**Background**

Hospitals send blood, samples and medicines to each other by road, and traffic makes the time uncertain. Hospital transport services want a battery-powered multirotor cargo drone with folding arms and a winch, so that it can deliver without landing. The maker builds small electric aircraft and farm machines and sells to fleet operators. It plans 2,000 aircraft a year.

**Goals**

- Carry 30 kg on the hook with two battery packs, or 40 kg with one.
- Hover for 18 minutes with 30 kg on two packs, drawing about 13 kW.
- Cruise at 15 m/s with the load.
- Stay in the air when any one motor stops. Carry a parachute for worse failures.
- Lower a load at least 18 m, at 0.4 m/s or faster, and get free of a snagged line.
- Be folded and unfolded by hand, without tools. An arm that isn't locked must not fly.

**Constraints**

- Mass ready to fly, with two packs and no load: 70 kg.
- Landing pads leave 3.5 m each way for the turning rotors.
- Folded, it stands on 1.3 × 1.9 m of van floor.
- Rotors turn no faster than 2,500 rpm, for noise over wards.
- It takes the packs that operators already charge: 52.2 V, 38 Ah, 11.3 kg, 316 × 152 mm and 279 mm high, lifted out by a top handle and keyed by two grooves down one long side.
- It works outdoors in rain, from -20 to 45 °C.
- Parts and labour, without packs, should stay below €12,000.
- The maker has no composite lay-up, and its plastics shop can't mould sections thicker than about 8 mm.

---

**1. What the load asks of the rotors**

At the brief's limits the aircraft weighs 70 + 30 = 100 kg, or 981 N. With one pack and 40 kg it weighs 98.7 kg, so both cases load the rotors alike. Two packs hold 2 × 52.2 V × 38 Ah = 3,970 Wh, and over 0.3 h that is 13.2 kW. The power target therefore leaves no waste, and only large, slow rotors can come near it.

**2. Eight rotors on four arms**

- Four single rotors are lightest, but one stopped motor brings the aircraft down.
- Eight rotors in a ring fit in the 3.5 m pad at about 1.0 m diameter each. They don't blow on each other, but together they sweep 6.3 m², hardly more than the 5.9 m² under four 1,375 mm pairs, so they save little power. They also need eight hinges and locks, and two more folded arms a side, nested at 100 mm, add 400 mm to the van width.
- Four coaxial pairs keep four arms and eight motors. I choose these and accept the loss in the lower rotors.

The rotors are 1,375 mm across. Front and rear tips clear each other by 52 mm, and the spread is 2,800 × 3,135 mm.

A pair gives 430 N at full power, which is the design load of each arm. If one motor stops, its pair and the opposite pair give about 215 N each. At the 109 kg expected in section 9, the other two must give (1,069 - 430) / 2 = 320 N each, which they can only above their lasting torque (section 9).

**3. Arms that fold flat and can't unlock in flight**

Each arm is a bought carbon tube, 50 × 2 mm, because we can't lay up our own. The wire slots are its weakest section: 430 N × 0.307 m = 132 N m gives about 85 MPa there, before the rise at the slot corners. A standard tube carries several times that; the rise and fatigue must still be worked out.

The hinge is an upright 10 mm shoulder screw. Lift acts along its axis and so doesn't try to fold the arm. A motor's 15 N m does: 15 / 0.078 m = 192 N on an 8 mm pin. A 7075 hook snaps over that pin. A sprung safety pin enters the hook only when it is shut, and a sensor beside the hook reports the lock. Lift also bends the joint: 430 N × 0.598 m / 0.073 m = 3,500 N on each cast hinge ear, if the hook takes none. The ears' fatigue strength is still to be worked out.

Rear arms fold forward onto rubber studs. Front arms fold back into claws on the rear motor mounts. The folded aircraft covers about 1,140 × 1,660 mm, blades included.

**4. A frame from two cast beams and two rails**

Two crossbeams carry the arms, and two 6061 box tubes, 25 × 50 × 2.5 mm, join them. A machined frame would waste most of its billet. At 4,000 halves a year for each crossbeam, die-casting in A380 pays. Both halves of a beam come from one die, and closed and bonded they make a box that resists twist. Tongues on the beams are bonded 56 mm deep in the rails and screwed from three sides. The rails are drilled alike, so one part serves both sides. These choices serve the cost aim.

**5. Motors and blades**

Each motor drives its propeller directly, with a 100 × 33 mm stator rated at 10 N m lasting and 15 N m peak. Torque follows lift, so hover at 109 kg needs about 15 × 267 / 430 = 9.3 N m. That is 7% below the rating on an estimated mass, so the windings' heat at 45 °C must be worked out. A gearbox would allow a smaller motor but adds wear and noise. Winding for 48 rpm/V puts the unloaded top speed at 2,506 rpm on 52.2 V. A fresh pack has more, so the controllers cap the speed at 2,500 rpm. A radial fan on the bell draws air through the windings.

Blades are up to 12 mm thick, to resist flutter, and 14 mm at the root eye. That is too thick for one shot, so a skin is moulded over a spar, both in PA6-GF30. At the eye the spar is 5.5 mm thick and the skin 4.3 mm a side, under the shop's 8 mm. This also avoids buying laid-up carbon blades, which serves the cost aim. Forged 7075 bars hold the blade roots.

**6. The winch**

With 40 kg, the hook and its weight, the line pulls 42.5 × 9.81 = 417 N. On a full coil of 45 mm radius that is 19 N m, and the bought gearmotor gives 20 N m lasting and 40 N m peak. It turns at 192 rpm, so the line runs at 0.51 m/s near the bare drum and faster on a full one. A power-off brake holds the load.

The line is 21.2 m of 3 mm braid, which gives 20 m of travel and leaves turns on the drum. It passes a sheave on a load-measuring pin, a hot-wire cutter and a stainless fairlead. I leave out a level-wind. Ribs close to the drum's flanges keep slack line on it instead. Sheet hangers take the load to the landing gear's saddles, which are screwed to the rails from below.

**7. Power and wiring**

The packs drop between guides that hold them to 0.3 mm before the contacts meet. Blade sockets feed two copper bus plates. Each motor controller has its own AWG10 pair without a fuse, because a blown fuse would stop a rotor. Only the packs' own protection guards these wires against short circuits, and if it trips, every rotor stops. So each pair needs a fuse at the bus plate, sized to blow only on a short, and then before the packs trip, which is to be tested. Its rating and the looms' way are still to be worked out: with 30 mm between its holes, a fuse leaves only 36 of the 66 mm in which the stiff wires reach their bundle. The winch and the 12 V supply are fused.

Each arm's loom runs along a rail, makes a slack loop before the hinge, and runs through a rubber bush inside the tube. Motor orders travel on their own bus, with pulse wires as a second path.

**8. How the rest is made**

| Family | Process | What it asks of the shape |
|---|---|---|
| Covers (ASA), guides, winch shells (PA6-GF30) | injection moulding | draft, even walls of 2 to 3 mm |
| Crossbeams, motor bases and bells, controller cases, drum | die-casting; all but the drum are then turned or drilled | draft, stock where they are turned |
| Knuckles, motor mounts, saddles | sawn extrusion, drilled; the knuckle is also milled | one constant section |
| Skids | bent 25 × 2 mm tube | 56 mm bend radius |
| Winch hangers, deck plates | laser-cut sheet | straight bends |

Bought: packs, sockets, magnets and stators, bearings, winch drive, hook, cutter, radars, cameras, radios and parachute.

**Assembly**

1. Bond and screw the crossbeams, then join them with the rails.
2. Build both gear sides and screw them under the rails. Fit the draw latches, which hold the gear up when its screws come out for service. Add the cross rods.
3. Fit the power tray, sockets and bus plates.
4. Close the winch on the bench, slide it in under the front rod and lift it.
5. Build the arms and pin them to the crossbeams.
6. Screw on the closed motors, then their fans.
7. Fit nose and tail equipment, looms and hub board, and close the covers.
8. Fit the controllers, then the balanced propellers.

**Service**

- A propeller comes off with four screws.
- A motor comes off closed, once its propeller and fan are removed.
- A controller lifts off its cage with four screws.

**9. Check against the brief**

| Target | Verdict |
|---|---|
| 70 kg ready to fly | Missed: estimated at 79 kg. Without packs it must shed 9 of its 56 kg, and whatever larger rotors and motors add; a weight list has to show where |
| 13 kW in loaded hover | Missed: estimated at 18.7 kW. At 70 kg it would still be 18.7 × (100 / 109)^1.5 = 16.4 kW, so the rotors must grow too, to about 1,375 × 16.4 / 13 = 1,735 mm. With blades of the same shape they need 9.3 × (100 / 109) × (1,735 / 1,375) = 10.8 N m, above the lasting 10, so the motors must grow as well |
| 18 minutes with 30 kg | Missed: about 11 minutes, with a small reserve. Even at 13 kW, 18 minutes would take 13 × 0.3 = 3.9 of the 3.97 kWh and leave no reserve. Question to the buyer: will a shorter hover do? |
| 30 kg on two packs | Met for lift on full packs: 1,720 N against 1,069 N. The reserve on low packs is to be tested |
| 40 kg on one pack | Missed: it lifts, but would draw about 350 A through a 300 A socket. At 13 kW it would be 13,000 / 52.2 = 249 A; whether pack and socket bear that on a low charge too is to be checked. Until then the flight computer lifts no load on one pack. Empty, the aircraft weighs 79 - 11.3 = 67.7 kg and draws 18.7 × (67.7 / 109)^1.5 = 9.2 kW, about 175 A, which is less than the 179 A that each of two packs gives in loaded hover |
| 15 m/s loaded | To be tested |
| One motor stopped | Missed with the load, beyond a short peak: at a lasting 10 N m the pairs in balance give 2 × 143 + 2 × 287 = 860 N against 1,069 N. The motors need more lasting torque; then to be tested |
| Parachute | Fitted; descent to be tested |
| 18 m of line, 0.4 m/s | Met: 20 m, 0.51 m/s at the slowest |
| Free of a snagged line | Cutter fitted; to be tested |
| Folding by hand, lock check | Folding met: two moves unlock an arm. Each lock has a sensor; that it blocks take-off is to be tested |
| 3.5 m pad | Met with these rotors: 3,135 mm. Two of 1,735 mm would leave only 30 mm between their tips, which is to be checked, and front and rear hubs must move from 1,427 to 1,765 mm apart |
| Van floor 1.3 × 1.9 m | Met with these rotors: about 1.14 × 1.66 m; to be checked with larger ones |
| 2,500 rpm | Met by the cap in the controllers; without it, a fresh pack at 58.8 V could reach 2,822 rpm unloaded |
| Given packs | Fit met: 316 × 152 mm with 0.3 mm a side, and two keys. Whether a pack bears 179 A must be checked with its maker |
| Rain, -20 to 45 °C | To be tested: controllers have gaskets but are open to the arm tubes, and the middle bay only sheds rain, so the boards need a protective coating |
| €12,000 | Not costed, which must be done before release; shared dies, like rails and moulded blades serve it |

Mass comes first, because it drives power, time and current. The blades are the other weak spot. I expect flutter from about 2,975 rpm, and the root eye should use some 0.83 of its fatigue strength at 15 m/s. Both need testing before the moulds are released. A margin of 1.2 is too thin against a thrown blade, so the root eye must first get thicker, by an amount still to be worked out.

The model that follows has none of these changes yet. The mass, the fuses, the root eye, the rotor size, the motors' torque and heat, the arm tubes' slots, the hinge ears, the boards' coating, the packs' current, the costing and the buyer's answer on hover time hold up its release.

design.py (build123d, millimetres) builds the pieces and their assembly, and ends with product, the parts list, where each made piece names the folder of its shop programs. Its other words: bodies: what moves as one, the first standing still; joins: how the copies of a body hold; joints: a tree, each at 0 in the pose drawn; stops: copies that meet at the end of a range; couples: gears, screws, belts and cables; springs: their two ends; cables: drawn only; order: each copy with the way it comes from, and how far; show: about six seconds of the product at work; carries: the load of its use; yearly: how many are made in a year; spec: the ratings, loads, sizes and flows of such a product; drives: what moves each axis; tools: tool points with their payload; balances: it walks, flies, swims or balances; harnesses: wires and cables with their ends, holds and runs, cut to length. Part 1 of 5:

FILE: design.py
"""Coaxial cargo drone with folding arms and a winch. The nose points to -x."""
import math
from collections import defaultdict, namedtuple
from functools import cache, partial

from build123d import *


CUT = Mode.SUBTRACT
UP, DOWN = (0, 0, 1), (0, 0, -1)
ON_BASE = (Align.CENTER, Align.CENTER, Align.MIN)
PITCH = {3: 0.5, 4: 0.7, 5: 0.8, 6: 1, 8: 1.25}
CLEAR = {3: 3.4, 4: 4.5, 5: 5.5, 6: 6.6, 8: 8.4}
PILOT = {2.9: 2.3, 3.5: 2.8, 4.8: 3.8}  # cored holes for thread-forming screws
RIVET_NUTS = {4: (6, 8.5), 5: (7, 9.5)}  # hole, length as set
Bore = namedtuple("Bore", "at along d depth kind", defaults=["drill"])  # kind: drill, tap or ream


def grid(x, y, x0=0):
    """The four corners of a pattern about (x0, 0)."""
    return [(x0 + i * x, k * y) for i in (-1, 1) for k in (-1, 1)]


def pair(x, y):
    return [(x, -y), (x, y)]


def polar(r, angle):
    return (r * math.cos(math.radians(angle)), r * math.sin(math.radians(angle)))


def both(half):
    """A whole outline from its half on +y. A corner is (x, y) or (x, y, radius)."""
    return [*half, *((c[0], -c[1], *c[2:]) for c in reversed(half))]


def rect(x0, x1, y0, y1, r=0):
    return [(x0, y0, r), (x1, y0, r), (x1, y1, r), (x0, y1, r)]


# ---- Electrics ----
VOLTS, MOTOR_AMPS, WINCH_AMPS, NOSE_AMPS, AUX_AMPS, TAIL_AMPS = 52.2, 33, 10, 2.4, 1.3, 1
BOARD_T, BOARD_R, BOARD_HOLE, TIE_MOUNT_H = 1.6, 4, 3.2, 4.5

# ---- Frame ----
ARM_Z, SWEEP, ARM_LENGTH = 570, 28, 610  # height of the arm axes, their angle off abeam, joint face to rotor
YOKE_X = {"Front": -358, "Rear": 381}
YOKE_SPAN = {"Front": 209, "Rear": 172}  # centre line to the bend
YOKE_STUB = {"Front": 150, "Rear": 90}  # bend to the joint face
YOKE_HALF_W, YOKE_H, YOKE_WALL, EAR_Z, THROAT = 33, 40, {"Front": 3.5, "Rear": 2.8}, 33, 27
YOKE_LUG_OFF, YOKE_LUG_H, YOKE_LUG_Y, STUB_LUG_X = 40, 7, (125, 18), -58
YOKE_BOSSES = [*pair(-1, 47), *pair(-12, 90)]
YOKE_WINDOW = (38, 156, 20)  # cable window in the inner wall: from, to, half height
PORTAL_T, PORTAL_GAP, PORTAL_R = 3.6, (16, 14), 11  # two ribs carry each tongue's flanks across the box; the loom's way through them in half sizes
DOWEL_D, DOWEL_REAR_X = 6, -74  # two dowels locate the halves and carry the shear between them
STUB_RIBS = {"Front": (-46, -76, -92), "Rear": (-46,)}
ANTENNA_X, ANTENNA_STUD = -128, 8  # along the front stub
REAR_ANTENNA_Y = -18  # inboard of the rail, 40 clear of the rotor's tip
RAIL_Y, RAIL_W, RAIL_H, RAIL_WALL, RAIL_X = 174.5, 25, 50, 2.5, (-320, 343)
RAIL_TOP, RAIL_LOW, RAIL_OUT, RAIL_IN = ARM_Z + RAIL_H / 2, ARM_Z - RAIL_H / 2, RAIL_Y + RAIL_W / 2, RAIL_Y - RAIL_W / 2
TONGUE_SCREWS, TONGUE_ROOT, TONGUE_END, FLANK_SCREW = (48, 70), 38, 94, (59, 9)  # from the yoke's centre line; the flank screws' height too
TONGUE_W, TONGUE_H, TONGUE_LEAD = RAIL_W / 2 - RAIL_WALL - 0.2, RAIL_H / 2 - RAIL_WALL - 0.2, 1.5  # half sizes, with a glue line for epoxy all round; the lead-in
REST_X, REST_LENGTH, REST_FOOT, CLEAT_X, FITTING_PITCH = 75, 86, 4, (-122, -36), 27
REST_WALL, STUD_NECK, STUD_BULB, STUD_HOLE = 2, 9, 12, 10  # the folded arm's cage snaps over a rubber stud

# ---- Arm: x runs outward from the joint face, the hinge lies on +y ----
TUBE_D, TUBE_WALL, TUBE_X, SOCKET_D = 50, 2, (2, 653), 50.3
TUBE_BUSH, TUBE_BUSH_X = (14.2, TUBE_D - 2 * TUBE_WALL, 10), 66  # grips the loom: bore, outside, length
HINGE, HINGE_D, LUG_R, LUG_H, BUSH_D = (12, 36), 10, 11.5, 31.9, 12
FOLD = {"Front": 114.4, "Rear": 118}  # until an arm lies in its claw or on its rest
KNUCKLE_BLOCK, KNUCKLE_LENGTH, COLLAR_D, COLLAR_SCREW_X, KNUCKLE_FLAT = 34, 72, 58, 56, 31
LATCH_PIVOT, CATCH_PIN, CATCH_PIN_D, LATCH_H, LATCH_SWING, SPRING_X = (20, -42), (-20, -42), 8, 45, 13, 44
LATCH = [(-24.05, -37.6, 0.5), (-28, -37.6, 1), (-35, -49, 2), (-30, -53, 4), (30, -53, 4), (54, -55, 2), (54, -49, 2), (33, -49, 2),
         (32, -33.5), (13, -34.5, 4), (7, -31.6, 2), (2, -31.6, 1), (0, -46.05, 3), (-24.05, -46.05, 1)]  # hook, paddle, and a heel that stops it either way
LATCH_SEATS, LATCH_SPRING_D, LATCH_PIN_D, LATCH_EAR_Z = (-27, -51), 8, 6, 30
STOP_Y, STOP_Z, STOP_GAP = -28, 16, 0.6  # two set screws in each fork take the play out of the lock
SAFETY_AT, SAFETY_D, SAFETY_THREAD, SAFETY_STROKE = (7, -40), 4, 6, 5  # the plunger enters the latch only when that is fully shut
SENSOR_AT, SENSOR_L = (-26, -36.8, 18), 20  # the lock sensor's face, 0.8 from the hook's tip
MOUNT_L, MOUNT_W, MOUNT_H, MOUNT_WALL = 106, 93, 82, 2
MOTOR_SCREWS, CAP_SCREWS, CROSS_BOLT_X = grid(48, 42), grid(17, 30), -15
CAP_DEPTH, CAP_WALL, CLAW_Y, CLAW_MOUTH, TIP_WALL = 12, 2.2, 100, 46, 2
CAP_PLAN = rect(-MOUNT_W / 2, MOUNT_W / 2, -MOUNT_H / 2, MOUNT_H / 2, 5)
CRADLE_PLAN = both([(MOUNT_W / 2, MOUNT_H / 2, 5), (-60, MOUNT_H / 2, 20), (-CLAW_Y - 20, 38, 3), (-CLAW_Y - 20, 29.5, 3), (26 - CLAW_Y, 23.4, 25)])
TIP_PLAN = [(-CLAW_Y - 2, 25.3, 0.5), (-CLAW_Y - 12, CLAW_MOUTH / 2 - 0.3, 5), (-CLAW_Y - 29, 29, 3), (-CLAW_Y - 26, 40, 3), (-CLAW_Y - 2, 41.2, 0.5)]

# ---- Speed controller: about the middle of its cage ----
ESC_X, CAGE_GAP, CAGE_H, CAGE_WALL, CAGE_LUG = 370, 0.25, 44, 2, 4.25
CAGE_PLAN = both([(95, 31, 4), (70, 42, 8), (-70, 42, 8), (-95, 31, 4)])
CAGE_LEVELS = [(CAGE_GAP, 0), (CAGE_H, [4, 1.5, 4, 8, 4, 1.5, 4, 8])]
CAGE_SCREWS, CAGE_VENTS, CASE_SCREWS = grid(101, 33), (-48, -24, 0, 24, 48), grid(75, 22)
CASE_PLAN, CASE_H, CASE_WALL, FIN_H = rect(-70, 70, -36, 36, 9), 20, 1.6, 3
CASE_LEVELS = [(0, 0), (15, 0.8), (CASE_H, 4.5)]
ESC_BOARD, ESC_BOARD_SCREWS, ESC_BOARD_Z, ESC_CAN_X, FEED_X, PHASE_X, PHASE_PITCH = (128, 62), grid(59, 26), 15, -59.5, -45, 56, 13
ESC_PAD, ESC_PAD_X, ESC_PAD_GAP = (36, 54, 1.5), 20, 1.2  # thermal pad under the bridge, squeezed 20%
GASKET, GASKET_T, GASKET_GAP = (rect(-71.5, 71.5, -37.5, 37.5, 10.5), rect(-66, 66, -32, 32, 5)), 3, 2  # the case stands on four stops and squeezes it by a third
CHIMNEY, CHIMNEY_Z, CAGE_DRAINS = rect(-64.5, -32, -10, 10, 4), 18, [(-81, 0), (81, 0)]  # the wires' way lines the tube's slot and stands into the tube, so that rain runs past it
PHASE_NOTCH, PHASE_FACE, PHASE_Z = (-19, 19, ESC_BOARD_Z - BOARD_T), 72, 7

# ---- Motor: z from the mount's face ----
STATOR_D, STATOR_H, STATOR_Z, TOWER_D, TOWER_H = 100, 33, 19, 40, 53
BEARING_BORE, BEARING_D, BEARING_W, BEARING_Z, TOWER_BORE = 15, 32, 9, (5, 44), 29  # bearing 6002
BEARING_SEAT, SHAFT_D = BEARING_D - 0.02, BEARING_BORE - 0.03  # C3 bearings: pressed by their outer rings into N7 seats; the shaft slips in with retaining compound
MAGNET_D, SKIRT_R, COVER_R, FLANGE_Z, SPOKE_Z, HUB_Z, HUB_R, NOSE_Z = 112, 72, 83, 45, 64, 71, 25, 54
BASE_R, BASE_FLOOR, BASE_RIM, BASE_VENTS, SPOKES, VANES, LEAD_Z = 71, 3, 12, 30, 6, 24, 9
BELL_BORE, SHAFT_SEAT, PILOT_D, CIRCLIP_GROOVE, SHAFT_Z = 15.5, 15.55, 20, 14.3, (1.5, 77)  # the shaft's head centres the propeller; groove to DIN 471
SCREW_CUP = 14  # the foot screws stand outside the bell, so that the motor goes on and off closed
BASE_RIB_T, BASE_RIB = 3, [(20, 17), (24, 17), (30, 13, 8), (42, 13), (55, 10), (61, 10)]  # a rib from the tower to each foot carries the rotor's tilting moment; its back in radius and height
GUARD_X, GUARD_L, GUARD_WALL, GUARD_BORE = -66, 32, 1.2, 11.8  # the guard leads the phase wires out under the turning skirt
GUARD_PLAN = both([(-8, 13.85, 2), (8, 15.25, 2)])
COVER_SCREWS, HUB_SCREWS = [polar(46, a) for a in (0, 120, 240)], grid(15, 8.5)

# ---- Propeller ----
ROTOR_D, PIVOT_X, BAR_L, BAR_W, LOWER_BAR_H, UPPER_BAR_H = 1375, 55, 150, 40, 10, 6
ROOT_D, ROOT_H, SLEEVE_D, FRICTION_T, ROOT_PLAY = 40, 14, 14, 1, 0.2
SCREW_WAY = 9  # the hub screws pass through the clamp bar
BLADE_Z = HUB_Z + LOWER_BAR_H + FRICTION_T + ROOT_H / 2
# From the pivot: x, leading edge, chord, pitch angle, thickness, rise. Solid, as such blades are: the thickness keeps flutter above 2,900 rpm
BLADE = [(10, 15, 30, 0, 12, 0), (32, 20, 45, 2, 12, 0.2), (60, 22, 60, 10, 12, 1), (95, 24, 77, 16, 12, 2.2), (135, 25, 88, 17, 11.8, 3.5), (190, 25, 88, 15, 11, 5),
         (280, 24, 80, 12, 9.6, 7.5), (380, 23, 70, 10, 7.8, 9.6), (480, 20, 59, 8, 5.6, 11), (570, 16, 46, 7, 4.2, 12), (ROTOR_D / 2 - PIVOT_X, 9, 30, 6, 3, 12)]
BLADE_CAMBER = 1.04  # share of the thickness above the chord: its nose-down moment cancels the twist from lift
BLADE_LAND = 1  # blunt edges
SPAR_SHARE, SPAR_STATIONS, SPAR_EYE, SPAR_PIPS = 0.44, 9, 34, (3, 5, 6, 7)  # a blade is too thick for one shot, so its skin is moulded over a spar of the same nylon
AEROFOIL = [(0, 0), (0.04, 0.55), (0.12, 0.9), (0.25, 1), (0.5, 0.66), (0.78, 0.22), (1, 0)]  # thickness along the chord: the mass lies well forward
SHANK, SHANK_X = [0, 0.55, 0.9, 1, 1, 0.75, 0], (32, 95)  # the shank's fuller section bears the flapping of forward flight; where it fades into the aerofoil
BLADE_SWING = {("upper", 1): (-130, 134), ("upper", -1): (-134, 130), ("lower", 1): (-132, 132), ("lower", -1): (-132, 132)}  # until the shank meets the hub
# End, side, sense of the upper rotor (+1 anticlockwise from above), angles of the upper and lower rotor
ARMS = {"front left": ("Front", -1, 1, -49, -52), "front right": ("Front", 1, -1, -56, -54), "rear left": ("Rear", -1, -1, -12, 36), "rear right": ("Rear", 1, 1, -21, -13)}

# ---- Middle bay ----
PACK, PACK_X, PACK_Z = (152, 316, 279), 150, 424  # 14S flight battery
GUIDE_WALL, GUIDE_SCREW, GUIDE_TOP, GUIDE_FLARE, PACK_PLAY = 2.5, 88, 226, (3, 12), 0.3  # the guides hold a pack before its contacts meet
FUNNEL, FUNNEL_DEPTH, KEY_Y, KEY_DEPTH = (4.5, 1), 8, 68, 6  # room round a pack at the deck and in the throat; two keys refuse a reversed pack
SOCKET_HALF, SOCKET_PORT = 18, (66, 0)
TRAY_X, TRAY_T, TRAY_SCREWS = 70, 3, grid(20, RAIL_Y)
HUB_POSTS, HUB_BOARD, HUB_BOARD_Z, COVER_POSTS, SOCKET_SCREWS = grid(50, 46), (112, 104), 642, grid(56, 68), grid(62, 27)
BUS, BUS_Z, BUS_END, BUS_SIDE, BUS_PITCH = (120, 70, 5), (606, 626), 52, 27, 13
FUSE_PITCH, FUSE_T = 30, 0.8  # the hub's and the winch's fuse each bridge from the plus plate to a post
FUSE_POSTS, FUSE_Z = pair(0, BUS_END + FUSE_PITCH), BUS_Z[0] + BUS[2]
FUSES = {-1: ("Hub feed fuse", 7.5), 1: ("Feed fuse", 15)}  # by side: the hub's and the winch's, each under the rating of its wire and plugs
DECK_Z, SKIN, DECK_SKIN = 664, 2.5, 2.8
COVER_PLAN = both([(326, 112, 6), (345, 150, 6), (345, 200, 12), (-266, 200, 12)])
COVER_LEVELS = [(0, 0), (42, [8, 12, 3, 10, 3, 12, 8, 3]), (DECK_Z - RAIL_TOP, [44, 52, 26, 32, 26, 52, 44, 43])]
COVER_DENTS = (-188, 134, 208)
COVER_FEET = (-250, -135, 150, 290)  # ribs that stand on the rails
SKIRT_SCREW_X, SKIRT_SCREW_Y, SKIRT_SCREW_Z = (-60, 105), 198.6, 15  # two screws in each flank of the cover, on spot faces
TRAY_LEDGE, TRAY_EAR_H = (185, 197.1), 20  # they go into ears on the tray
HOUSING_PLAN, HOUSING_H = rect(-71, 71, -86, 86, 12), 10
CATCH_X, CATCH_W, CATCH_H, CATCH_TRAVEL, CATCH_TAB, CATCH_SEAT = (10, 80), 24, 7.6, 7, 46, 22

# ---- Nose ----
NOSE_PLAN = both([(-268, 200, 10), (-398, 196, 24), (-492, 104, 28)])
NOSE_LEVELS = [(0, 0), (50, 3), (95.5, [58, 38, 18, 38, 58, 5])]
CHIN_PLAN = both([(NOSE_PLAN[0][0], 170, 6), (-304, 199, 10), *NOSE_PLAN[1:3]])
CHIN_LEVELS = [(0, 0), (24, [2, 3, 4, 5, 4, 3, 2, 1.5]), (54, [14, 24, 26, 26, 26, 24, 14, 3])]
PLATE_Z, PLATE_T, STANDOFF_H = ARM_Z + YOKE_H, 3, 50
NOSE_TOP = ARM_Z + NOSE_LEVELS[-1][0]
RADAR_X, DOME_R, DOME_H, DOME_FOOT = -404, 58, 162, 3
DOME_SCREWS, RADAR_SCREWS = grid(47, 47), pair(0, 32)
LAMP_Y, LAMP_Z, LAMP_X, STEREO_Y, STEREO_Z, STEREO_X, CHIN_BAR_X, CHIN_LENS_Y = 72, 595, -468, 60, 638, -466, -440, 44
AVIONICS_PLAN = both([(-280, 102, 6), (-440, 102, 20), (-480, 84, 8)])
FC_X, FC_Z, FC_H, FC_PLAN, FC_FEET = -310, 646, 22, rect(-29, 29, -74, 74, 8), grid(16, 82)
FC_BOARD, FC_BOARD_SCREWS, FC_BOARD_Z = (50, 138), grid(20, 64), 15
FC_SEAL, FC_SEAL_T = (rect(-31.4, 31.4, -76.4, 76.4, 10.4), rect(-27, 27, -72, 72, 6)), 4  # the case squeezes it by 30%
PORT_X = -12  # the row of ports on the flight board, each with its y and its unit's watts
PORTS = {"Lamp-1": (-38.5, 6), "Lower stereo camera-1": (-27.5, 3), "Radio-1": (-16.5, 8), "RTK receiver-1": (-5.5, 2), "Front radar-1": (5.5, 10), "Gimbal motor-1": (16.5, 4),
         "Front stereo camera-1": (27.5, 3), "Lamp-2": (38.5, 6)}
AUX_PORTS = ("Lamp-1", "Gimbal motor-1", "Lamp-2")  # fed by the second converter
MODULE_X, MODULE, MODULE_SCREWS, VIDEO_HOLES = -423, (40, 64, 16), pair(0, 24), pair(-450, 32)

# ---- Tail ----
POD_X, POD_Y, POD_H, LID_H, POD_WALL = 428, 116, 120, 18, 2
POD_PLAN = both([(100, 82, 14), (46, POD_Y, 14), (-60, POD_Y, 14), (-100, 88, 14)])
POD_BULGES, POD_BULGE_H = [(-80, 102, 125), (100, 56, 0)], 44  # x, y and the way each faces
POD_BELT, POD_BEADS = 15, (-34, 22)  # the step above the floor; stiffening beads on the flanks
CHUTE_SCREWS, LID_SCREWS = [*pair(82, 72), *pair(-88, 52)], pair(0, 90)
TAIL_PLAN, TAIL_DEPTH, TAIL_SCREWS = both([(97, 82, 10), (72, 96, 14), (3, 96, 10)]), 152, [*pair(18, 102), *pair(42, 102)]
TAIL_LEVELS, REAR_RADAR_X = [(0, 0), (TAIL_DEPTH - 16, 4), (TAIL_DEPTH, 14)], 52
TAIL_DRAINS, TAIL_DRAIN_D = pair(24, 72), 5  # rain that enters the cable slot leaves at the floor's front corners

# ---- Landing gear ----
GEAR_D, GEAR_WALL = 25, 2
GEAR_BEND = 56  # the tightest that the tube takes
GEAR_TOP, GEAR_FOOT = (256, 200, 522), (383, 256, 20)  # where a leg's line meets the top bar and the skid
ARCH = [(214, 256, 20), (84, 218, 143)]
SKID_DRAIN_X, SKID_DRAIN_D = 260, 4  # rain that enters the legs' spare holes leaves under each low straight
LEG_START, LEG_BOLT, TOP_BAR_END = 20, 58, 274  # along the leg from the top bar's axis
CORNER_R, CORNER_WEB, CORNER_GAP, CORNER_LEG, CORNER_BAR, CORNER_SCREWS = 16, 6, 0.2, 82, (-40, 22), [(-21, -25), (31, -24)]
SADDLE_X, SADDLE_L, SADDLE_LOW, SADDLE_PITCH = 190, 44, 22, 12
LEVER_PIVOT, LEVER_SWING = (14, -12), 16  # of a draw latch, from the rail's outer face and middle
ROD_D, ROD_WALL, BLOCK, BLOCK_L = 20, 1.5, 27, 30
RODS = {"Front": (-1, 360), "Upper rear": (1, 290), "Lower rear": (1, 130)}  # end of the aircraft, height on the legs
BRACE_RISE, BRACE_T, BRACE_WAYS = 35, 6, {"Front": -1, "Upper rear": 1, "Lower rear": 1}  # a second bolt, down or up the leg, makes each rod's end rigid
CAMERA_BLOCK_Y, BRACKET_T, BRACKET_Y, BRACKET_FOOT, BRACKET_H, BRACKET_W, GIMBAL_Z = 20, 3, 44, 34, 58, 36, 38
FOOT_X, FOOT_W = (284, 366), 35
FOOT_SIDE = [(FOOT_X[0], -25), (FOOT_X[1], -25), (FOOT_X[1], 10, 3), (340, 10, 4), (332, 24, 5), (308, 24, 5), (300, 10, 4), (FOOT_X[0], 10, 3)]  # about the skid's axis

# ---- Winch: outlines in x and z ----
WINCH_HALF, WINCH_WALL, WINCH_FLOOR = 97.5, 2.6, 302
WINCH_PLAN = [(-120, 419, 10), (-120, 345, 30), (-92, WINCH_FLOOR, 20), (112, WINCH_FLOOR, 8), (126, 270, 10), (302, 270, 24), (302, 419, 24)]
WINCH_LEVELS = [(0, 0), (80, 2), (WINCH_HALF, [10, 10, 10, 10, 10, 18, 3])]
WINCH_LUGS, WINCH_LUG_W = [(-127, 397), (0, 426), (70, 295), (200, 263), (309, 385)], 17
ROSE_AT, ROSE_R, WINCH_RIB_H, WINCH_RIBS = (56, 339), 24, 3, (290, 302, 392, 404)
SNOUT_R, SNOUT_Z, WINCH_WINDOW = 31, 234, rect(214, 274, 312, 362, 14)
DRUM_AT, DRUM_CORE, DRUM_FLANGE, DRUM_HALF, DRUM_WEB, DRUM_SHAFT_D, WINDING_R = (186, 350), 24, 58, 22, 4, 18, 35
COIL_R, DRUM_RIB, LINE_GUARDS = 45, 6, (-30, 0, 30)  # the full coil; the flanges' ribs; ribs in the shells that stand 1 off the flanges and keep the line on
DRIVE_D, DRIVE_L, DRIVE_SCREWS = 84, 62, [polar(34, a) for a in (60, 140, 220, 300)]
LINE_D, LINE_LENGTH, SHEAVE_R, SHEAVE_Z, SHEAVE_W, LOAD_PIN_D = 3, 20000, 30, 366, 15, 16
LINE_SPARE = 1200  # the way to the hook, two knots, and three turns that stay on the drum
SHEAVE_FLANGE, SHEAVE_GUARD = SHEAVE_R + 4, -26  # a rib like the drum's and the rear snout frame keep a slack line in the groove
SNOUT_FRAME = (26, 15)  # two ribs in each shell carry the snout when the load swings: their depth on the floor and on the wall
FAIRLEAD_MOUTH = 7  # the radius that the swinging line runs over
SHEAVE_BORE, LOAD_PIN_GROOVE = 17.9, 15.2  # press fit for a 16 x 18 bush; groove to DIN 471
LOAD_PIN_FLAT, LOAD_PIN_BOSS, SOCKET_FLATS = 6, 16, 14  # flats keep the pin in its measuring direction and the socket from turning
SPOT_X, CUTTER_Z, WINCH_INLET = -66, 268, (WINCH_PLAN[0][0], 0, 366)
HANGER_T, HANGER_TOP, HANGER_FOOT, HANGER_Z = 2.5, 214, 104, GEAR_TOP[2] - SADDLE_LOW
HANGER_PATH = [(GEAR_TOP[1] + 14, HANGER_Z), (184, HANGER_Z), (166, 414), (WINCH_HALF, 398), (WINCH_HALF, 368)]  # its upper, inner face in y and z
HANGER_RADII = (0, 2, 1, 2, 0)  # of that face, in thicknesses
HANGER_SCREWS, HANGER_WINDOWS = [(x, 380) for x in (-80, 0, 80)], (-81, -27, 27, 81)
WEIGHT = [(3, 0), (24, 0), (28, -4), (28, -30), (38, -34), (38, -46), (34, -50), (34, -100), (32, -102), (22, -102), (22, -34), (9, -34), (9, -14), (3, -14)]  # the line's knot lies in the pocket over the hook's eye
WEIGHT_Z, HOOK_TOP, HOOK_SCREW_Z = 230, -50, -80
HOOK_EYE_Z, JAW_PIVOT, JAW_T, JAW_SWING = -44, (11, -100), 18, 30


# ======== Shapes that many pieces share ========

def outline(corners, z=0):
    """A closed wire through the corners, rounded where they have a radius."""
    points, runs = [Vector(c[0], c[1], z) for c in corners], []
    for k, (corner, p) in enumerate(zip(corners, points)):
        a, b = (points[k - 1] - p).normalized(), (points[(k + 1) % len(points)] - p).normalized()
        r, half = corner[2] if len(corner) > 2 else 0, math.radians(a.get_angle(b)) / 2
        runs.append((p + a * (r / math.tan(half)), p + (a + b).normalized() * (r / math.sin(half) - r), p + b * (r / math.tan(half))) if r else (p,))
    edges = []
    for run, following in zip(runs, runs[1:] + runs[:1]):
        edges += [Edge.make_three_point_arc(*run)] if len(run) > 1 else []
        edges.append(Edge.make_line(run[-1], following[0]))
    return Wire(edges)


def inset(corners, by, tighter=0):
    """The outline with its sides moved in, all alike or each by its own amount; outer radii shrink by tighter."""
    n = len(corners)
    by = by if isinstance(by, list) else [by] * n
    hand = math.copysign(1, sum(corners[k - 1][0] * c[1] - c[0] * corners[k - 1][1] for k, c in enumerate(corners)))
    inward = [Vector(0, 0, hand).cross(Vector(corners[(k + 1) % n][:2]) - Vector(c[:2])).normalized() for k, c in enumerate(corners)]
    moved = []
    for k, c in enumerate(corners):
        a, b = inward[k - 1], inward[k]
        turn = a.cross(b).Z
        r = max(c[2] - tighter * math.copysign(1, turn * hand), 0.3) if len(c) > 2 and c[2] else 0
        moved.append((c[0] + (by[k - 1] * b.Y - by[k] * a.Y) / turn, c[1] + (by[k] * a.X - by[k - 1] * b.X) / turn, r))
    return moved


def prism(corners, z0, z1):
    return Solid.extrude(Face(outline(corners, z0)), (0, 0, z1 - z0))


def drafted(corners, z0, z1, draft=1.5):
    """The outline at z0, narrowing toward z1."""
    lean = abs(z1 - z0) * math.tan(math.radians(draft))
    return Solid.make_loft([outline(corners, z0), outline(inset(corners, lean, lean), z1)], ruled=True)


def faceted(plan, levels, wall=0):
    """A cover's body, lofted through levels (z, how far each side stands in). With a wall: the room inside, open at the first level."""
    rows = [(z, by if isinstance(by, list) else [by] * len(plan)) for z, by in levels]
    if wall:
        def inner(k, side, z):
            (z0, a), (z1, b) = rows[k], rows[k + 1]
            slope = (b[side] - a[side]) / (z1 - z0)
            return a[side] + slope * (z - z0) + wall * math.hypot(1, slope)
        heights = [rows[0][0] - 1, *(z - 0.4 * wall for z, _ in rows[1:-1]), rows[-1][0] - wall]
        rows = [(z, [max(inner(i, side, z) for i in (k - 1, k) if 0 <= i < len(rows) - 1) for side in range(len(plan))]) for k, z in enumerate(heights)]
    return Solid.make_loft([outline(inset(plan, by, wall), z) for z, by in rows], ruled=True)


def spun(profile):
    """A profile of (radius, z) revolved about z."""
    return Solid.revolve(Plane.XZ * Face(outline(profile)), 360, Axis.Z)


def peg(at, d, z0, z1, draft=1):
    """A boss or core pin, d across at z0 and narrowing toward z1."""
    plane, h = Plane((*at, z0), z_dir=(0, 0, z1 - z0)), abs(z1 - z0)
    return Solid.make_cone(d / 2, d / 2 - h * math.tan(math.radians(draft)), h, plane) if draft else Solid.make_cylinder(d / 2, h, plane)


def rod(at, along, d, length):
    return Solid.make_cylinder(d / 2, length, Plane(at, z_dir=along))


def notch(y0, y1, height, x0, x1, r=2):
    """An opening along x in a wall's rim, with drafted sides."""
    lean = 0.06 * (height + 1)
    return Plane.YZ * prism([(y0, -1), (y1, -1), (y1 - lean, height, r), (y0 + lean, height, r)], x0, x1)


def drill(bores):
    add([rod(b.at, b.along, b.d, b.depth) for b in bores], mode=CUT)


def aim(at, way):
    """A place whose z points along way."""
    return Plane(at, z_dir=way).location


def point(frame, *at):
    return tuple((frame * Pos(*(*at, 0, 0)[:3])).position)


def way(frame, *along):
    return tuple((frame * Pos(*along)).position - frame.position)


FLIP = Rot(180, 0, 0)


# ======== Frame ========

def joint_face(end, side):
    """An arm's frame in its yoke; the arm on -y is the same arm turned over."""
    return (Location() if side > 0 else FLIP) * Pos(0, YOKE_SPAN[end]) * Rot(0, 0, 90 - SWEEP) * Pos(YOKE_STUB[end], 0)


def on_stub(end, side, corners):
    return [(*point(joint_face(end, side), *c[:2])[:2], *c[2:]) for c in corners]


def yoke_body(end, wall=0):
    w, mitre = YOKE_HALF_W, YOKE_HALF_W * math.tan(math.radians(SWEEP / 2))
    x = -41 if wall else -STOP_GAP
    plan = both([(w, YOKE_SPAN[end] - mitre, 30), *on_stub(end, 1, [(x, -w, 1.5), (x, w, 1.5)]), (-w, YOKE_SPAN[end] + mitre, 30)])
    return faceted(plan, [(0, 0), (YOKE_H - 4, 1), (YOKE_H, [4, 1.2, 4, 4, 4, 1.2, 4, 4])], wall)


def yoke_ears(end):
    hinge = [(-34, 20, 2), (-6, 4, 2), (HINGE[0] + 14, 24, 10), (HINGE[0] + 14, HINGE[1] + 14, 13), (0, HINGE[1] + 14, 13), (-34, 30, 2)]
    catch = [(-42, -24, 2), (-30, CATCH_PIN[1] - 10, 9), (-10, CATCH_PIN[1] - 10, 9), (-4, -24, 2)]
    return [on_stub(end, side, ear) for side in (-1, 1) for ear in (hinge, catch)]


def yoke_lugs(end, side):
    """Places of the lugs that join two halves, with x pointing away from the wall."""
    stub = [(at, side * (90 - SWEEP + 90 * k)) for k in (-1, 1) for at in on_stub(end, side, [(STUB_LUG_X, k * YOKE_LUG_OFF)])]
    beam = [((YOKE_LUG_OFF, side * YOKE_LUG_Y[0]), 0), ((-YOKE_LUG_OFF, side * YOKE_LUG_Y[1]), 180)]
    return [Pos(*at) * Rot(0, 0, angle) for at, angle in beam + stub]


def dowel_lug(end, side):
    if end == "Front":
        return Pos(YOKE_LUG_OFF, side * RAIL_Y)
    return Pos(*on_stub(end, side, [(DOWEL_REAR_X, -YOKE_LUG_OFF)])[0]) * Rot(0, 0, -side * SWEEP)


def yoke_bores(end):
    """One jig drills them all, so that the pin holes of two dowelled halves line up."""
    face = joint_face(end, 1)
    bores = [Bore((*at, YOKE_H), DOWN, 4, 8, "tap") for at in YOKE_BOSSES] + [Bore(point(face, SENSOR_AT[0], -32, SENSOR_AT[2]), way(face, 0, 1, 0), 5, 8, "tap")]
    for side in (-1, 1):
        hinge, catch, antenna = on_stub(end, side, [HINGE, CATCH_PIN, (ANTENNA_X, 0)])
        bores += [Bore((*hinge, YOKE_H), DOWN, HINGE_D, 7, "ream"), Bore((*catch, YOKE_H), DOWN, CATCH_PIN_D, 7, "ream")]
        bores += [Bore((*antenna, YOKE_H), DOWN, 8, ANTENNA_STUD, "tap")] if end == "Front" else []
        bores += [Bore((-x, side * RAIL_Y, RAIL_H / 2 - RAIL_WALL), DOWN, 5, 7, "tap") for x in TONGUE_SCREWS]
        bores += [Bore(point(dowel_lug(end, side), 0, 0, YOKE_LUG_H), DOWN, DOWEL_D, YOKE_LUG_H, "ream")]
        bores += [Bore(point(lug, 0, 0, YOKE_LUG_H), DOWN, *((CLEAR[5], YOKE_LUG_H) if side > 0 else (5, YOKE_LUG_H, "tap"))) for lug in yoke_lugs(end, side)]
    return bores


def blind_yoke_bores(end):
    stops = [Bore((*on_stub(end, side, [(-STOP_GAP, STOP_Y)])[0], STOP_Z), way(joint_face(end, side), -1, 0, 0), 4, 11, "tap") for side in (-1, 1)]
    return stops + [Bore((-FLANK_SCREW[0], side * (RAIL_Y + TONGUE_W), FLANK_SCREW[1]), (0, -side, 0), 4, 11, "tap") for side in (-1, 1)]


def portals(end):
    """Ribs from wall to wall in line with the tongues' flanks: they turn a rail's bending into torsion of the box."""
    (w, h), ribs = PORTAL_GAP, []
    for y in (side * (RAIL_Y + k * (TONGUE_W - PORTAL_T / 2)) for side in (-1, 1) for k in (-1, 1)):
        x = max(abs(y) - YOKE_SPAN[end], 0) * math.tan(math.radians(SWEEP))
        rib = drafted(rect(-60, 60, y - PORTAL_T / 2, y + PORTAL_T / 2), 0, YOKE_H, -1) & yoke_body(end, 1)
        ribs.append(rib - Pos(x, y) * Rot(0, 0, 90) * notch(-w, w, h, -5, 5, PORTAL_R))
    return ribs


def tongue(y):
    """With a lead-in at its tip, and a flared root that the rail stops on."""
    def section(x, grow):
        w, h = TONGUE_W + grow, TONGUE_H + grow
        return Plane.YZ.offset(-x) * outline([(y - w, 0), (y + w, 0), (y + w - 0.4, h, 1), (y - w + 0.4, h, 1)])

    stem = Solid.make_loft([section(TONGUE_END, -TONGUE_LEAD), section(TONGUE_END - 3, 0), section(20, 0)], ruled=True)
    root = faceted(rect(-TONGUE_ROOT, -20, y - RAIL_W / 2, y + RAIL_W / 2, 1), [(0, 0), (RAIL_H / 2, 0.5), (YOKE_H - 5, [1, 1, 1, 8])])
    return [stem, root]


def tongue_cores():
    """Two pockets, with a web for the flank screw between them."""
    spans = ((5 - TONGUE_END, -FLANK_SCREW[0] - 3.2), (3.2 - FLANK_SCREW[0], -33.5))
    return [drafted(rect(*span, y - TONGUE_W + 3, y + TONGUE_W - 3, 2), -1, TONGUE_H - 5.5, 2.5) for y in (-RAIL_Y, RAIL_Y) for span in spans]


def ear_reliefs(end):
    """The room between the fork's ears."""
    rooms = [(rect(-35, 30, 31.5, 52), -2), (rect(-2, 29, 2, 51), -2), (rect(-41, -6, -53, -32), -1)]
    return [drafted(on_stub(end, side, plan), EAR_Z, -1, draft) for side in (-1, 1) for plan, draft in rooms]


def yoke_half(end, as_cast):
    """Half a crossbeam with its two hinge forks. Two like halves close to a box."""
    with BuildPart() as yoke:
        add(yoke_body(end))
        for side in (-1, 1):
            add(tongue(side * RAIL_Y))
            add([lug * drafted(rect(-9, 6.5, -7, 7, 2), 0, YOKE_LUG_H, 3) for lug in (*yoke_lugs(end, side), dowel_lug(end, side))])
            add([drafted(on_stub(end, side, rect(x - 2.2, x + 2.2, -37, 37)), 0, YOKE_H - 6) for x in STUB_RIBS[end]])
        add([yoke_body(end, YOKE_WALL[end]), *tongue_cores(), *ear_reliefs(end)], mode=CUT)
        for side in (-1, 1):
            add(drafted(on_stub(end, side, rect(-54, 5, 2.4 - THROAT, THROAT)), -1, EAR_Z, 1.5), mode=CUT)
            add(notch(*sorted(side * v for v in YOKE_WINDOW[:2]), YOKE_WINDOW[2], -36, -26, 8), mode=CUT)
        add([drafted(ear, EAR_Z, YOKE_H, 3) for ear in yoke_ears(end)])
        add([peg(at, 10, YOKE_H - 1, YOKE_H - 8, 3) for at in YOKE_BOSSES])
        if end == "Front":
            antennas = [on_stub(end, side, [(ANTENNA_X, 0)])[0] for side in (-1, 1)]
            add([peg(at, 17, YOKE_H - 1, YOKE_H - ANTENNA_STUD, 3) for at in antennas])
            add([peg(at, 6, YOKE_H - ANTENNA_STUD, YOKE_H, 2) for at in antennas], mode=CUT)
        add(portals(end))
        if not as_cast:
            drill(yoke_bores(end))
            blind_tap(blind_yoke_bores(end))
    return yoke.part


def make_front_yoke(as_cast=False):
    return yoke_half("Front", as_cast)


def make_rear_yoke(as_cast=False):
    return yoke_half("Rear", as_cast)


TONGUE_X = [YOKE_X["Front"] + x for x in TONGUE_SCREWS] + [YOKE_X["Rear"] - x for x in TONGUE_SCREWS]
FLANK_SCREWS = [at for x in (YOKE_X["Front"] + FLANK_SCREW[0], YOKE_X["Rear"] - FLANK_SCREW[0]) for at in pair(x, FLANK_SCREW[1])]
SADDLE_SCREW_X = [i * SADDLE_X + k * SADDLE_PITCH for i in (-1, 1) for k in (-1, 1)]
RAIL_SIDE_X = {-1: [i * PACK_X + k * GUIDE_SCREW for i in (-1, 1) for k in (-1, 1)], 1: [x + k * FITTING_PITCH for x in (REST_X, *CLEAT_X) for k in (-1, 1)] + SADDLE_SCREW_X}
RAIL_BORES = [
    *(Bore((x, 0, k * RAIL_H / 2), (0, 0, -k), CLEAR[5], RAIL_WALL) for x in TONGUE_X for k in (-1, 1)),
    *(Bore((x, RAIL_W / 2, z), (0, -1, 0), CLEAR[4], RAIL_WALL) for x, z in FLANK_SCREWS),
    *(Bore((x, 0, k * RAIL_H / 2), (0, 0, -k), RIVET_NUTS[5][0], RAIL_WALL) for x in SADDLE_SCREW_X for k in (-1, 1)),
    *(Bore((x, 0, k * RAIL_H / 2), (0, 0, -k), RIVET_NUTS[4][0], RAIL_WALL) for x, _ in TRAY_SCREWS[::2] for k in (-1, 1)),
    *(Bore((x, k * RAIL_W / 2, 0), (0, -k, 0), RIVET_NUTS[4][0], RAIL_WALL) for k, row in RAIL_SIDE_X.items() for x in row)]


def make_side_rail():
    """Drilled alike above and below, so that it serves on both sides."""
    with BuildPart() as rail:
        with BuildSketch(Plane.YZ.offset(RAIL_X[0])):
            Rectangle(RAIL_W, RAIL_H)
            Rectangle(RAIL_W - 2 * RAIL_WALL, RAIL_H - 2 * RAIL_WALL, mode=CUT)
        extrude(amount=RAIL_X[1] - RAIL_X[0])
        drill(RAIL_BORES)
    return rail.part


REST_PLAN, REST_LEVELS = rect(-16, 16, -23, 23, 6), [(0, 0), (REST_LENGTH, 4)]
FITTING_SCREWS = [(-FITTING_PITCH, 0), (FITTING_PITCH, 0)]


def make_arm_rest():
    """The folded rear arm lies against it."""
    with BuildPart() as rest:
        add(faceted(REST_PLAN, REST_LEVELS))
        add(drafted(rect(-34, 34, -11, 11, 6), 0, REST_FOOT))
        add([faceted(REST_PLAN, REST_LEVELS, REST_WALL), peg((0, 0), STUD_NECK + 0.1, REST_LENGTH, REST_LENGTH - REST_WALL, 0)], mode=CUT)
        drill(Bore((*at, 0), UP, CLEAR[4], REST_FOOT) for at in FITTING_SCREWS)
    return rest.part


def make_rest_stud():
    """Along x from the rest's face: a barb behind that wall, a collar, and the bulb that holds the cage."""
    neck, bulb = STUD_NECK / 2, STUD_BULB / 2
    with BuildPart() as stud:
        add(Rot(0, 90, 0) * spun([(0, -8), (3.5, -8), (bulb + 0.5, -3), (bulb + 0.5, -REST_WALL), (neck, -REST_WALL), (neck, 0), (STUD_HOLE / 2 - 0.1, 0), (neck, 2.6), (bulb + 0.3, 5.4, 1.5), (3, 12, 1.5), (0, 12)]))
    return stud.part


def make_strap_cleat():
    """Takes the strap of a blade holder."""
    with BuildPart() as cleat:
        add(drafted(rect(-35, 35, -13, 13, 5), 0, 3))
        add(drafted(rect(-21, 21, -11, 11, 4), 3, 9, 2))
        add(drafted(rect(-18.6, 18.6, -8.6, 8.6, 2), 9, 0, 2), mode=CUT)
        add(drafted(rect(-20, 20, -1.5, 1.5), 0, 7, 2))
        drill(Bore((*at, 0), UP, CLEAR[4], 3) for at in FITTING_SCREWS)
    return cleat.part


# ======== Arm ========

def knuckle_section():
    ear, lug = LATCH_H / 2 + 0.4, HINGE[1] + LUG_R
    with BuildSketch() as section:
        add(Face(outline(both([(lug, LUG_H, 1), (22, LUG_H, 1), (18, LATCH_EAR_Z, 2), (-49, LATCH_EAR_Z, 2), (-49, ear, 1), (-KNUCKLE_FLAT, ear, 0.4)]))))
        Circle(SOCKET_D / 2, mode=CUT)
    return section.sketch


KNUCKLE_BORES = [Bore((*HINGE, LUG_H), DOWN, BUSH_D, 2 * LUG_H, "ream"), Bore((*LATCH_PIVOT, LATCH_EAR_Z), DOWN, LATCH_PIN_D, 2 * LATCH_EAR_Z, "ream"),
                 *(Bore((COLLAR_SCREW_X, 0, k * COLLAR_D / 2), (0, 0, -k), 4, 5, "tap") for k in (-1, 1)),
                 *(Bore((*SAFETY_AT, k * LATCH_EAR_Z), (0, 0, -k), SAFETY_THREAD, LATCH_EAR_Z - LATCH_H / 2, "tap") for k in (-1, 1))]


def make_knuckle():
    with BuildPart() as knuckle:
        extrude(Plane.YZ * knuckle_section(), KNUCKLE_BLOCK, dir=(1, 0, 0))
        with BuildSketch(Plane.YZ.offset(KNUCKLE_BLOCK)):
            Circle(COLLAR_D / 2)
            Circle(SOCKET_D / 2, mode=CUT)
        extrude(amount=KNUCKLE_LENGTH - KNUCKLE_BLOCK)
        with BuildSketch():  # the lug's corner is rounded to swing past the yoke
            with Locations((LUG_R, HINGE[1])):
                Rectangle(2 * LUG_R, 2 * LUG_R, align=(Align.MAX, Align.MIN))
                Circle(LUG_R, mode=CUT)
        extrude(amount=YOKE_H, both=True, mode=CUT)
        add(rod((SPRING_X, LATCH_SEATS[0], 0), (0, -1, 0), LATCH_SPRING_D + 0.5, 5), mode=CUT)
        drill(KNUCKLE_BORES)
    return knuckle.part


LATCH_BORES = [Bore((*LATCH_PIVOT, LATCH_H / 2), DOWN, LATCH_PIN_D + 0.2, LATCH_H, "ream"), *(Bore((*SAFETY_AT, k * LATCH_H / 2), (0, 0, -k), SAFETY_D + 0.3, LATCH_H / 2) for k in (-1, 1))]


def make_arm_latch():
    with BuildPart() as latch:
        extrude(Face(outline(LATCH)), LATCH_H / 2, both=True)
        add(rod((SPRING_X, LATCH_SEATS[1], 0), (0, 1, 0), LATCH_SPRING_D + 0.5, 5), mode=CUT)
        drill(LATCH_BORES)
    return latch.part


def ring(bore, d, length):
    with BuildPart() as piece:
        with BuildSketch():
            Circle(d / 2)
            Circle(bore / 2, mode=CUT)
        extrude(amount=length)
    return piece.part


def make_latch_spring():
    return ring(LATCH_SPRING_D - 1.8, LATCH_SPRING_D, LATCH_SEATS[0] - LATCH_SEATS[1])


def make_plunger_body():
    """z from the ear's face."""
    with BuildPart() as body:
        with BuildSketch():
            RegularPolygon(4, 6, major_radius=False)
        extrude(amount=4)
        add([rod((0, 0, 0), DOWN, SAFETY_THREAD, 7), rod((0, 0, 4), UP, 7.6, 8)])
        Cylinder(SAFETY_D / 2 + 0.02, 30, mode=CUT)
    return body.part


def make_plunger_pin():
    r, tip = SAFETY_D / 2 - 0.02, LATCH_H / 2 - LATCH_EAR_Z - SAFETY_STROKE + 0.5
    with BuildPart() as pin:
        add(spun([(0, tip), (r - 0.4, tip), (r, tip + 0.4), (r, 12), (4.5, 12), (4.5, 16, 2), (8, 19, 1), (8, 23, 2), (0, 23)]))
    return pin.part


def make_lock_sensor():
    with BuildPart() as sensor:
        add(rod((0, 0, 0), DOWN, 5, SENSOR_L))
    return sensor.part


def make_mouth_ring():
    """Keeps the loom off the tube's cut edge; z from the joint face."""
    r, stem, x = TUBE_D / 2, TUBE_D / 2 - TUBE_WALL + 0.02, TUBE_X[0]
    with BuildPart() as guard:
        add(spun([(r, 0.2), (r, x), (stem, x), (stem, 9), (stem - 0.5, 10), (stem - 1.5, 10), (stem - 1.5, 0.2, 1.7)]))
    return guard.part


def make_tube_bush():
    return ring(*TUBE_BUSH)


def make_arm_tube():
    with BuildPart() as tube:
        with BuildSketch(Plane.YZ.offset(TUBE_X[0])):
            Circle(TUBE_D / 2)
            Circle(TUBE_D / 2 - TUBE_WALL, mode=CUT)
        extrude(amount=TUBE_X[1] - TUBE_X[0])
        add(Pos(ESC_X, 0) * prism(inset(CHIMNEY, -CAGE_WALL, -CAGE_WALL), -TUBE_D, TUBE_D), mode=CUT)  # wire slots
        drill([Bore((COLLAR_SCREW_X, 0, TUBE_D / 2), DOWN, CLEAR[4], TUBE_D), Bore((ARM_LENGTH + CROSS_BOLT_X, -TUBE_D / 2, 0), (0, 1, 0), CLEAR[5], TUBE_D)])
    return tube.part


def mount_section():
    with BuildSketch() as section:
        RectangleRounded(MOUNT_W, MOUNT_H, 3)
        Rectangle(MOUNT_W - 2 * MOUNT_WALL, MOUNT_H - 2 * MOUNT_WALL, mode=CUT)
        Circle(SOCKET_D / 2 + MOUNT_WALL)
        with Locations(grid(MOUNT_W / 2 - 7, MOUNT_H / 2 - 4.5)):  # lands for the motor screws
            RectangleRounded(11, 7, 1)
        with Locations([(y, 0) for y, _ in CAP_SCREWS[::2]]):
            Rectangle(2.5, MOUNT_H - 1)
        with Locations(CAP_SCREWS):
            Circle(3.5)
        Rectangle(MOUNT_W - 1, MOUNT_WALL)
        Circle(SOCKET_D / 2, mode=CUT)
    return section.sketch


MOUNT_BORES = [*(Bore((*at, k * MOUNT_H / 2), (0, 0, -k), 5, 8, "tap") for at in MOTOR_SCREWS for k in (-1, 1)),
               Bore((CROSS_BOLT_X, -MOUNT_W / 2, 0), (0, 1, 0), CLEAR[5], MOUNT_W / 2), Bore((CROSS_BOLT_X, MOUNT_W / 2, 0), (0, -1, 0), CLEAR[5], MOUNT_W / 2)]
CAP_BORES = [Bore((MOUNT_L / 2, *at), (-1, 0, 0), 3, 10, "tap") for at in CAP_SCREWS]


def blind_tap(bores):
    """Tapped holes with the tap drill run three pitches deeper."""
    for b in bores:
        r, deep = (b.d - PITCH[b.d]) / 2, b.depth + 3 * PITCH[b.d]
        add(aim(b.at, b.along) * spun([(0, 0), (b.d / 2, 0), (b.d / 2, b.depth), (r, b.depth), (r, deep), (0, deep + 0.6 * r)]), mode=CUT)


def make_motor_mount():
    with BuildPart() as mount:
        extrude(Plane.YZ * mount_section(), MOUNT_L / 2, both=True)
        drill(MOUNT_BORES)
        blind_tap(CAP_BORES)
    return mount.part


CAP_LEVELS = [(0, 0), (6, 0.3), (CAP_DEPTH, [1, 16, 1, 16])]
CRADLE_LEVELS = [(0, 0), (6, 0.2), (CAP_DEPTH, [0.5] * 9 + [16])]


def arm_cap(plan, levels):
    with BuildPart() as cap:
        add(faceted(plan, levels))
        add(faceted(plan, levels, CAP_WALL), mode=CUT)
        add([peg(at, 7.6, CAP_DEPTH - 1, 0) for at in CAP_SCREWS])
        add([peg(at, 3.7, 0, CAP_DEPTH, 0.6) for at in CAP_SCREWS], mode=CUT)
    return cap.part


def make_end_cap():
    return arm_cap(CAP_PLAN, CAP_LEVELS)


def tip_pocket():
    return prism(CRADLE_PLAN, 0, CAP_DEPTH) & prism(rect(-CLAW_Y - 30, TIP_PLAN[0][0], 20, 45), -1, CAP_DEPTH + 1)


def make_claw_tip():
    """A rubber sock on each prong; the folded arm's tube snaps past their lips."""
    with BuildPart() as tip:
        add(prism(TIP_PLAN, -TIP_WALL, CAP_DEPTH + TIP_WALL))
        add(tip_pocket(), mode=CUT)
    return tip.part


def make_cradle_cap():
    """Closes a rear motor mount; its claw carries the folded front arm."""
    return arm_cap(CRADLE_PLAN, CRADLE_LEVELS)


# ======== Speed controller ========

def cage_vents(side):
    wall = Plane((0, side * 50, 22), (1, 0, 0), (0, -side, 0))
    return [wall * drafted(rect(x - 8, x + 8, -13, 13, 3), 0, 13, 2) for x in CAGE_VENTS]


def cage_collars():
    """A half collar with two lugs at each end."""
    x, y = CAGE_SCREWS[-1]
    sleeve = rod((-x - 8, 0, 0), (1, 0, 0), TUBE_D + 5, 2 * x + 16).fuse(prism(rect(-x - 8, x + 8, -y - 8, y + 8), 0, CAGE_LUG))
    return sleeve & drafted(rect(-x - 6, x + 6, -y - 5.5, y + 5.5, 4), CAGE_GAP, TUBE_D / 2 + 4, 1)


STUD_X = YOKE_X["Rear"] + point(joint_face("Rear", 1), *HINGE)[0] + HINGE[0] - REST_X - ESC_X  # where the folded arm meets its rest

def make_esc_cage():
    """Two like halves clamp the tube; the closed top of each is the floor of one controller."""
    with BuildPart() as cage:
        add(faceted(CAGE_PLAN, CAGE_LEVELS))
        add(cage_collars())
        add(faceted(CAGE_PLAN, CAGE_LEVELS, CAGE_WALL), mode=CUT)
        add([peg(at, 6, CAGE_H - 1, z) for at in CASE_SCREWS for z in (CAGE_H - 7, CAGE_H + GASKET_GAP)])
        add(drafted(rect(-1.4, 1.4, -30, 30), CAGE_H - 1, CAGE_GAP, 0.6))  # middle saddle
        Cylinder(TUBE_D / 2, 230, rotation=(0, 90, 0), mode=CUT)
        add(drafted(inset(CHIMNEY, -CAGE_WALL, -CAGE_WALL), CAGE_H - 1, CHIMNEY_Z, 0.6))
        add(drafted(CHIMNEY, CHIMNEY_Z, CAGE_H, 0.6), mode=CUT)
        add(rod((STUD_X, -50, 0), (0, 1, 0), STUD_HOLE, 100), mode=CUT)
        drill(Bore((*at, CAGE_H), DOWN, 6, CAGE_WALL) for at in CAGE_DRAINS)
        add(cage_vents(1) + cage_vents(-1), mode=CUT)
        drill(Bore((*at, CAGE_H + GASKET_GAP), DOWN, PILOT[2.9], 9) for at in CASE_SCREWS)
        drill(Bore((*at, 0), UP, CLEAR[4], CAGE_LUG) for at in CAGE_SCREWS)
    return cage.part


def finned_case(plan, levels, feet, posts, board_z, fins):
    """A die-cast lid with feet, cooling fins and four posts for its board."""
    top = levels[-1][0]
    add(faceted(plan, levels))
    add([drafted(foot, 0, 2.5, 3) for foot in feet])
    add([drafted(fin, top - 0.5, top + FIN_H, 5) for fin in fins])
    add(faceted(plan, levels, CASE_WALL), mode=CUT)
    add([peg(at, 6.6, top - 0.8, board_z, 3) for at in posts])


ESC_CASE_BORES = [Bore((*at, ESC_BOARD_Z), UP, 3, CASE_H - ESC_BOARD_Z, "tap") for at in ESC_BOARD_SCREWS] + [Bore((*at, 0), UP, CLEAR[3], 2.5) for at in CASE_SCREWS]


def make_esc_case(as_cast=False):
    with BuildPart() as case:
        feet = [rect(-80, 80, y - 5, y + 5, 4) for _, y in CASE_SCREWS[:2]]
        finned_case(CASE_PLAN, CASE_LEVELS, feet, ESC_BOARD_SCREWS, ESC_BOARD_Z, [rect(-10, 52, y - 1.1, y + 1.1) for y in range(-24, 25, 8)])
        x, y = ESC_PAD[0] / 2 + 1, ESC_PAD[1] / 2 + 1
        add(drafted(rect(ESC_PAD_X - x, ESC_PAD_X + x, -y, y, 2), CASE_H - 1, ESC_BOARD_Z + ESC_PAD_GAP, 5))
        add(notch(*PHASE_NOTCH, 64, PHASE_FACE), mode=CUT)
        if not as_cast:
            drill(ESC_CASE_BORES)
    return case.part


def bare_board(size, screws):
    with BuildPart() as board:
        with BuildSketch():
            RectangleRounded(*size, BOARD_R)
            with Locations(screws):
                Circle(BOARD_HOLE / 2, mode=CUT)
        extrude(amount=BOARD_T)
    return board.part


def make_esc_board():
    return bare_board(ESC_BOARD, ESC_BOARD_SCREWS)


def make_phase_socket():
    """Soldered to the board; its nose fills the case's notch and lies on the gasket."""
    y, height = PHASE_NOTCH[1:]
    with BuildPart() as socket:
        add(notch(0.05 - y, y - 0.05, height, PHASE_X - 5, PHASE_FACE))
        add(prism(rect(0, PHASE_FACE, -y, y), -1, 0), mode=CUT)
    return socket.part


def make_esc_gasket():
    with BuildPart() as gasket:
        add(prism(GASKET[0], 0, GASKET_T))
        add(prism(GASKET[1], 0, GASKET_T), mode=CUT)
    return gasket.part


def make_thermal_pad():
    with BuildPart() as pad:
        with BuildSketch():
            RectangleRounded(*ESC_PAD[:2], 3)
        extrude(amount=ESC_PAD[2])
    return pad.part


# ======== Motor ========

BASE_UNDERSIDE = [(62, 0), (BASE_R, BASE_RIM - 1)]
TOWER_CORE = [(15.5, 0), (15.1, 13.4), (14.1, 13.5), (13.6, 29)]  # as cast, from below


def base_dish():
    return spun([(0, 0), *BASE_UNDERSIDE, (BASE_R, BASE_RIM), (0, BASE_RIM)])


def screw_cups():
    return [peg(at, SCREW_CUP, BASE_RIM - 1, 0, 2) for at in MOTOR_SCREWS]


def base_rib():
    """Along x from the tower to a screw cup, under the windings."""
    (inner, high), (outer, _) = BASE_RIB[0], BASE_RIB[-1]
    side = Plane.XZ * prism([(inner, 0), *BASE_RIB, (outer, 0)], -SCREW_CUP, SCREW_CUP)
    return drafted(rect(inner, outer, -BASE_RIB_T / 2, BASE_RIB_T / 2), high, BASE_FLOOR - 1, -3) & side
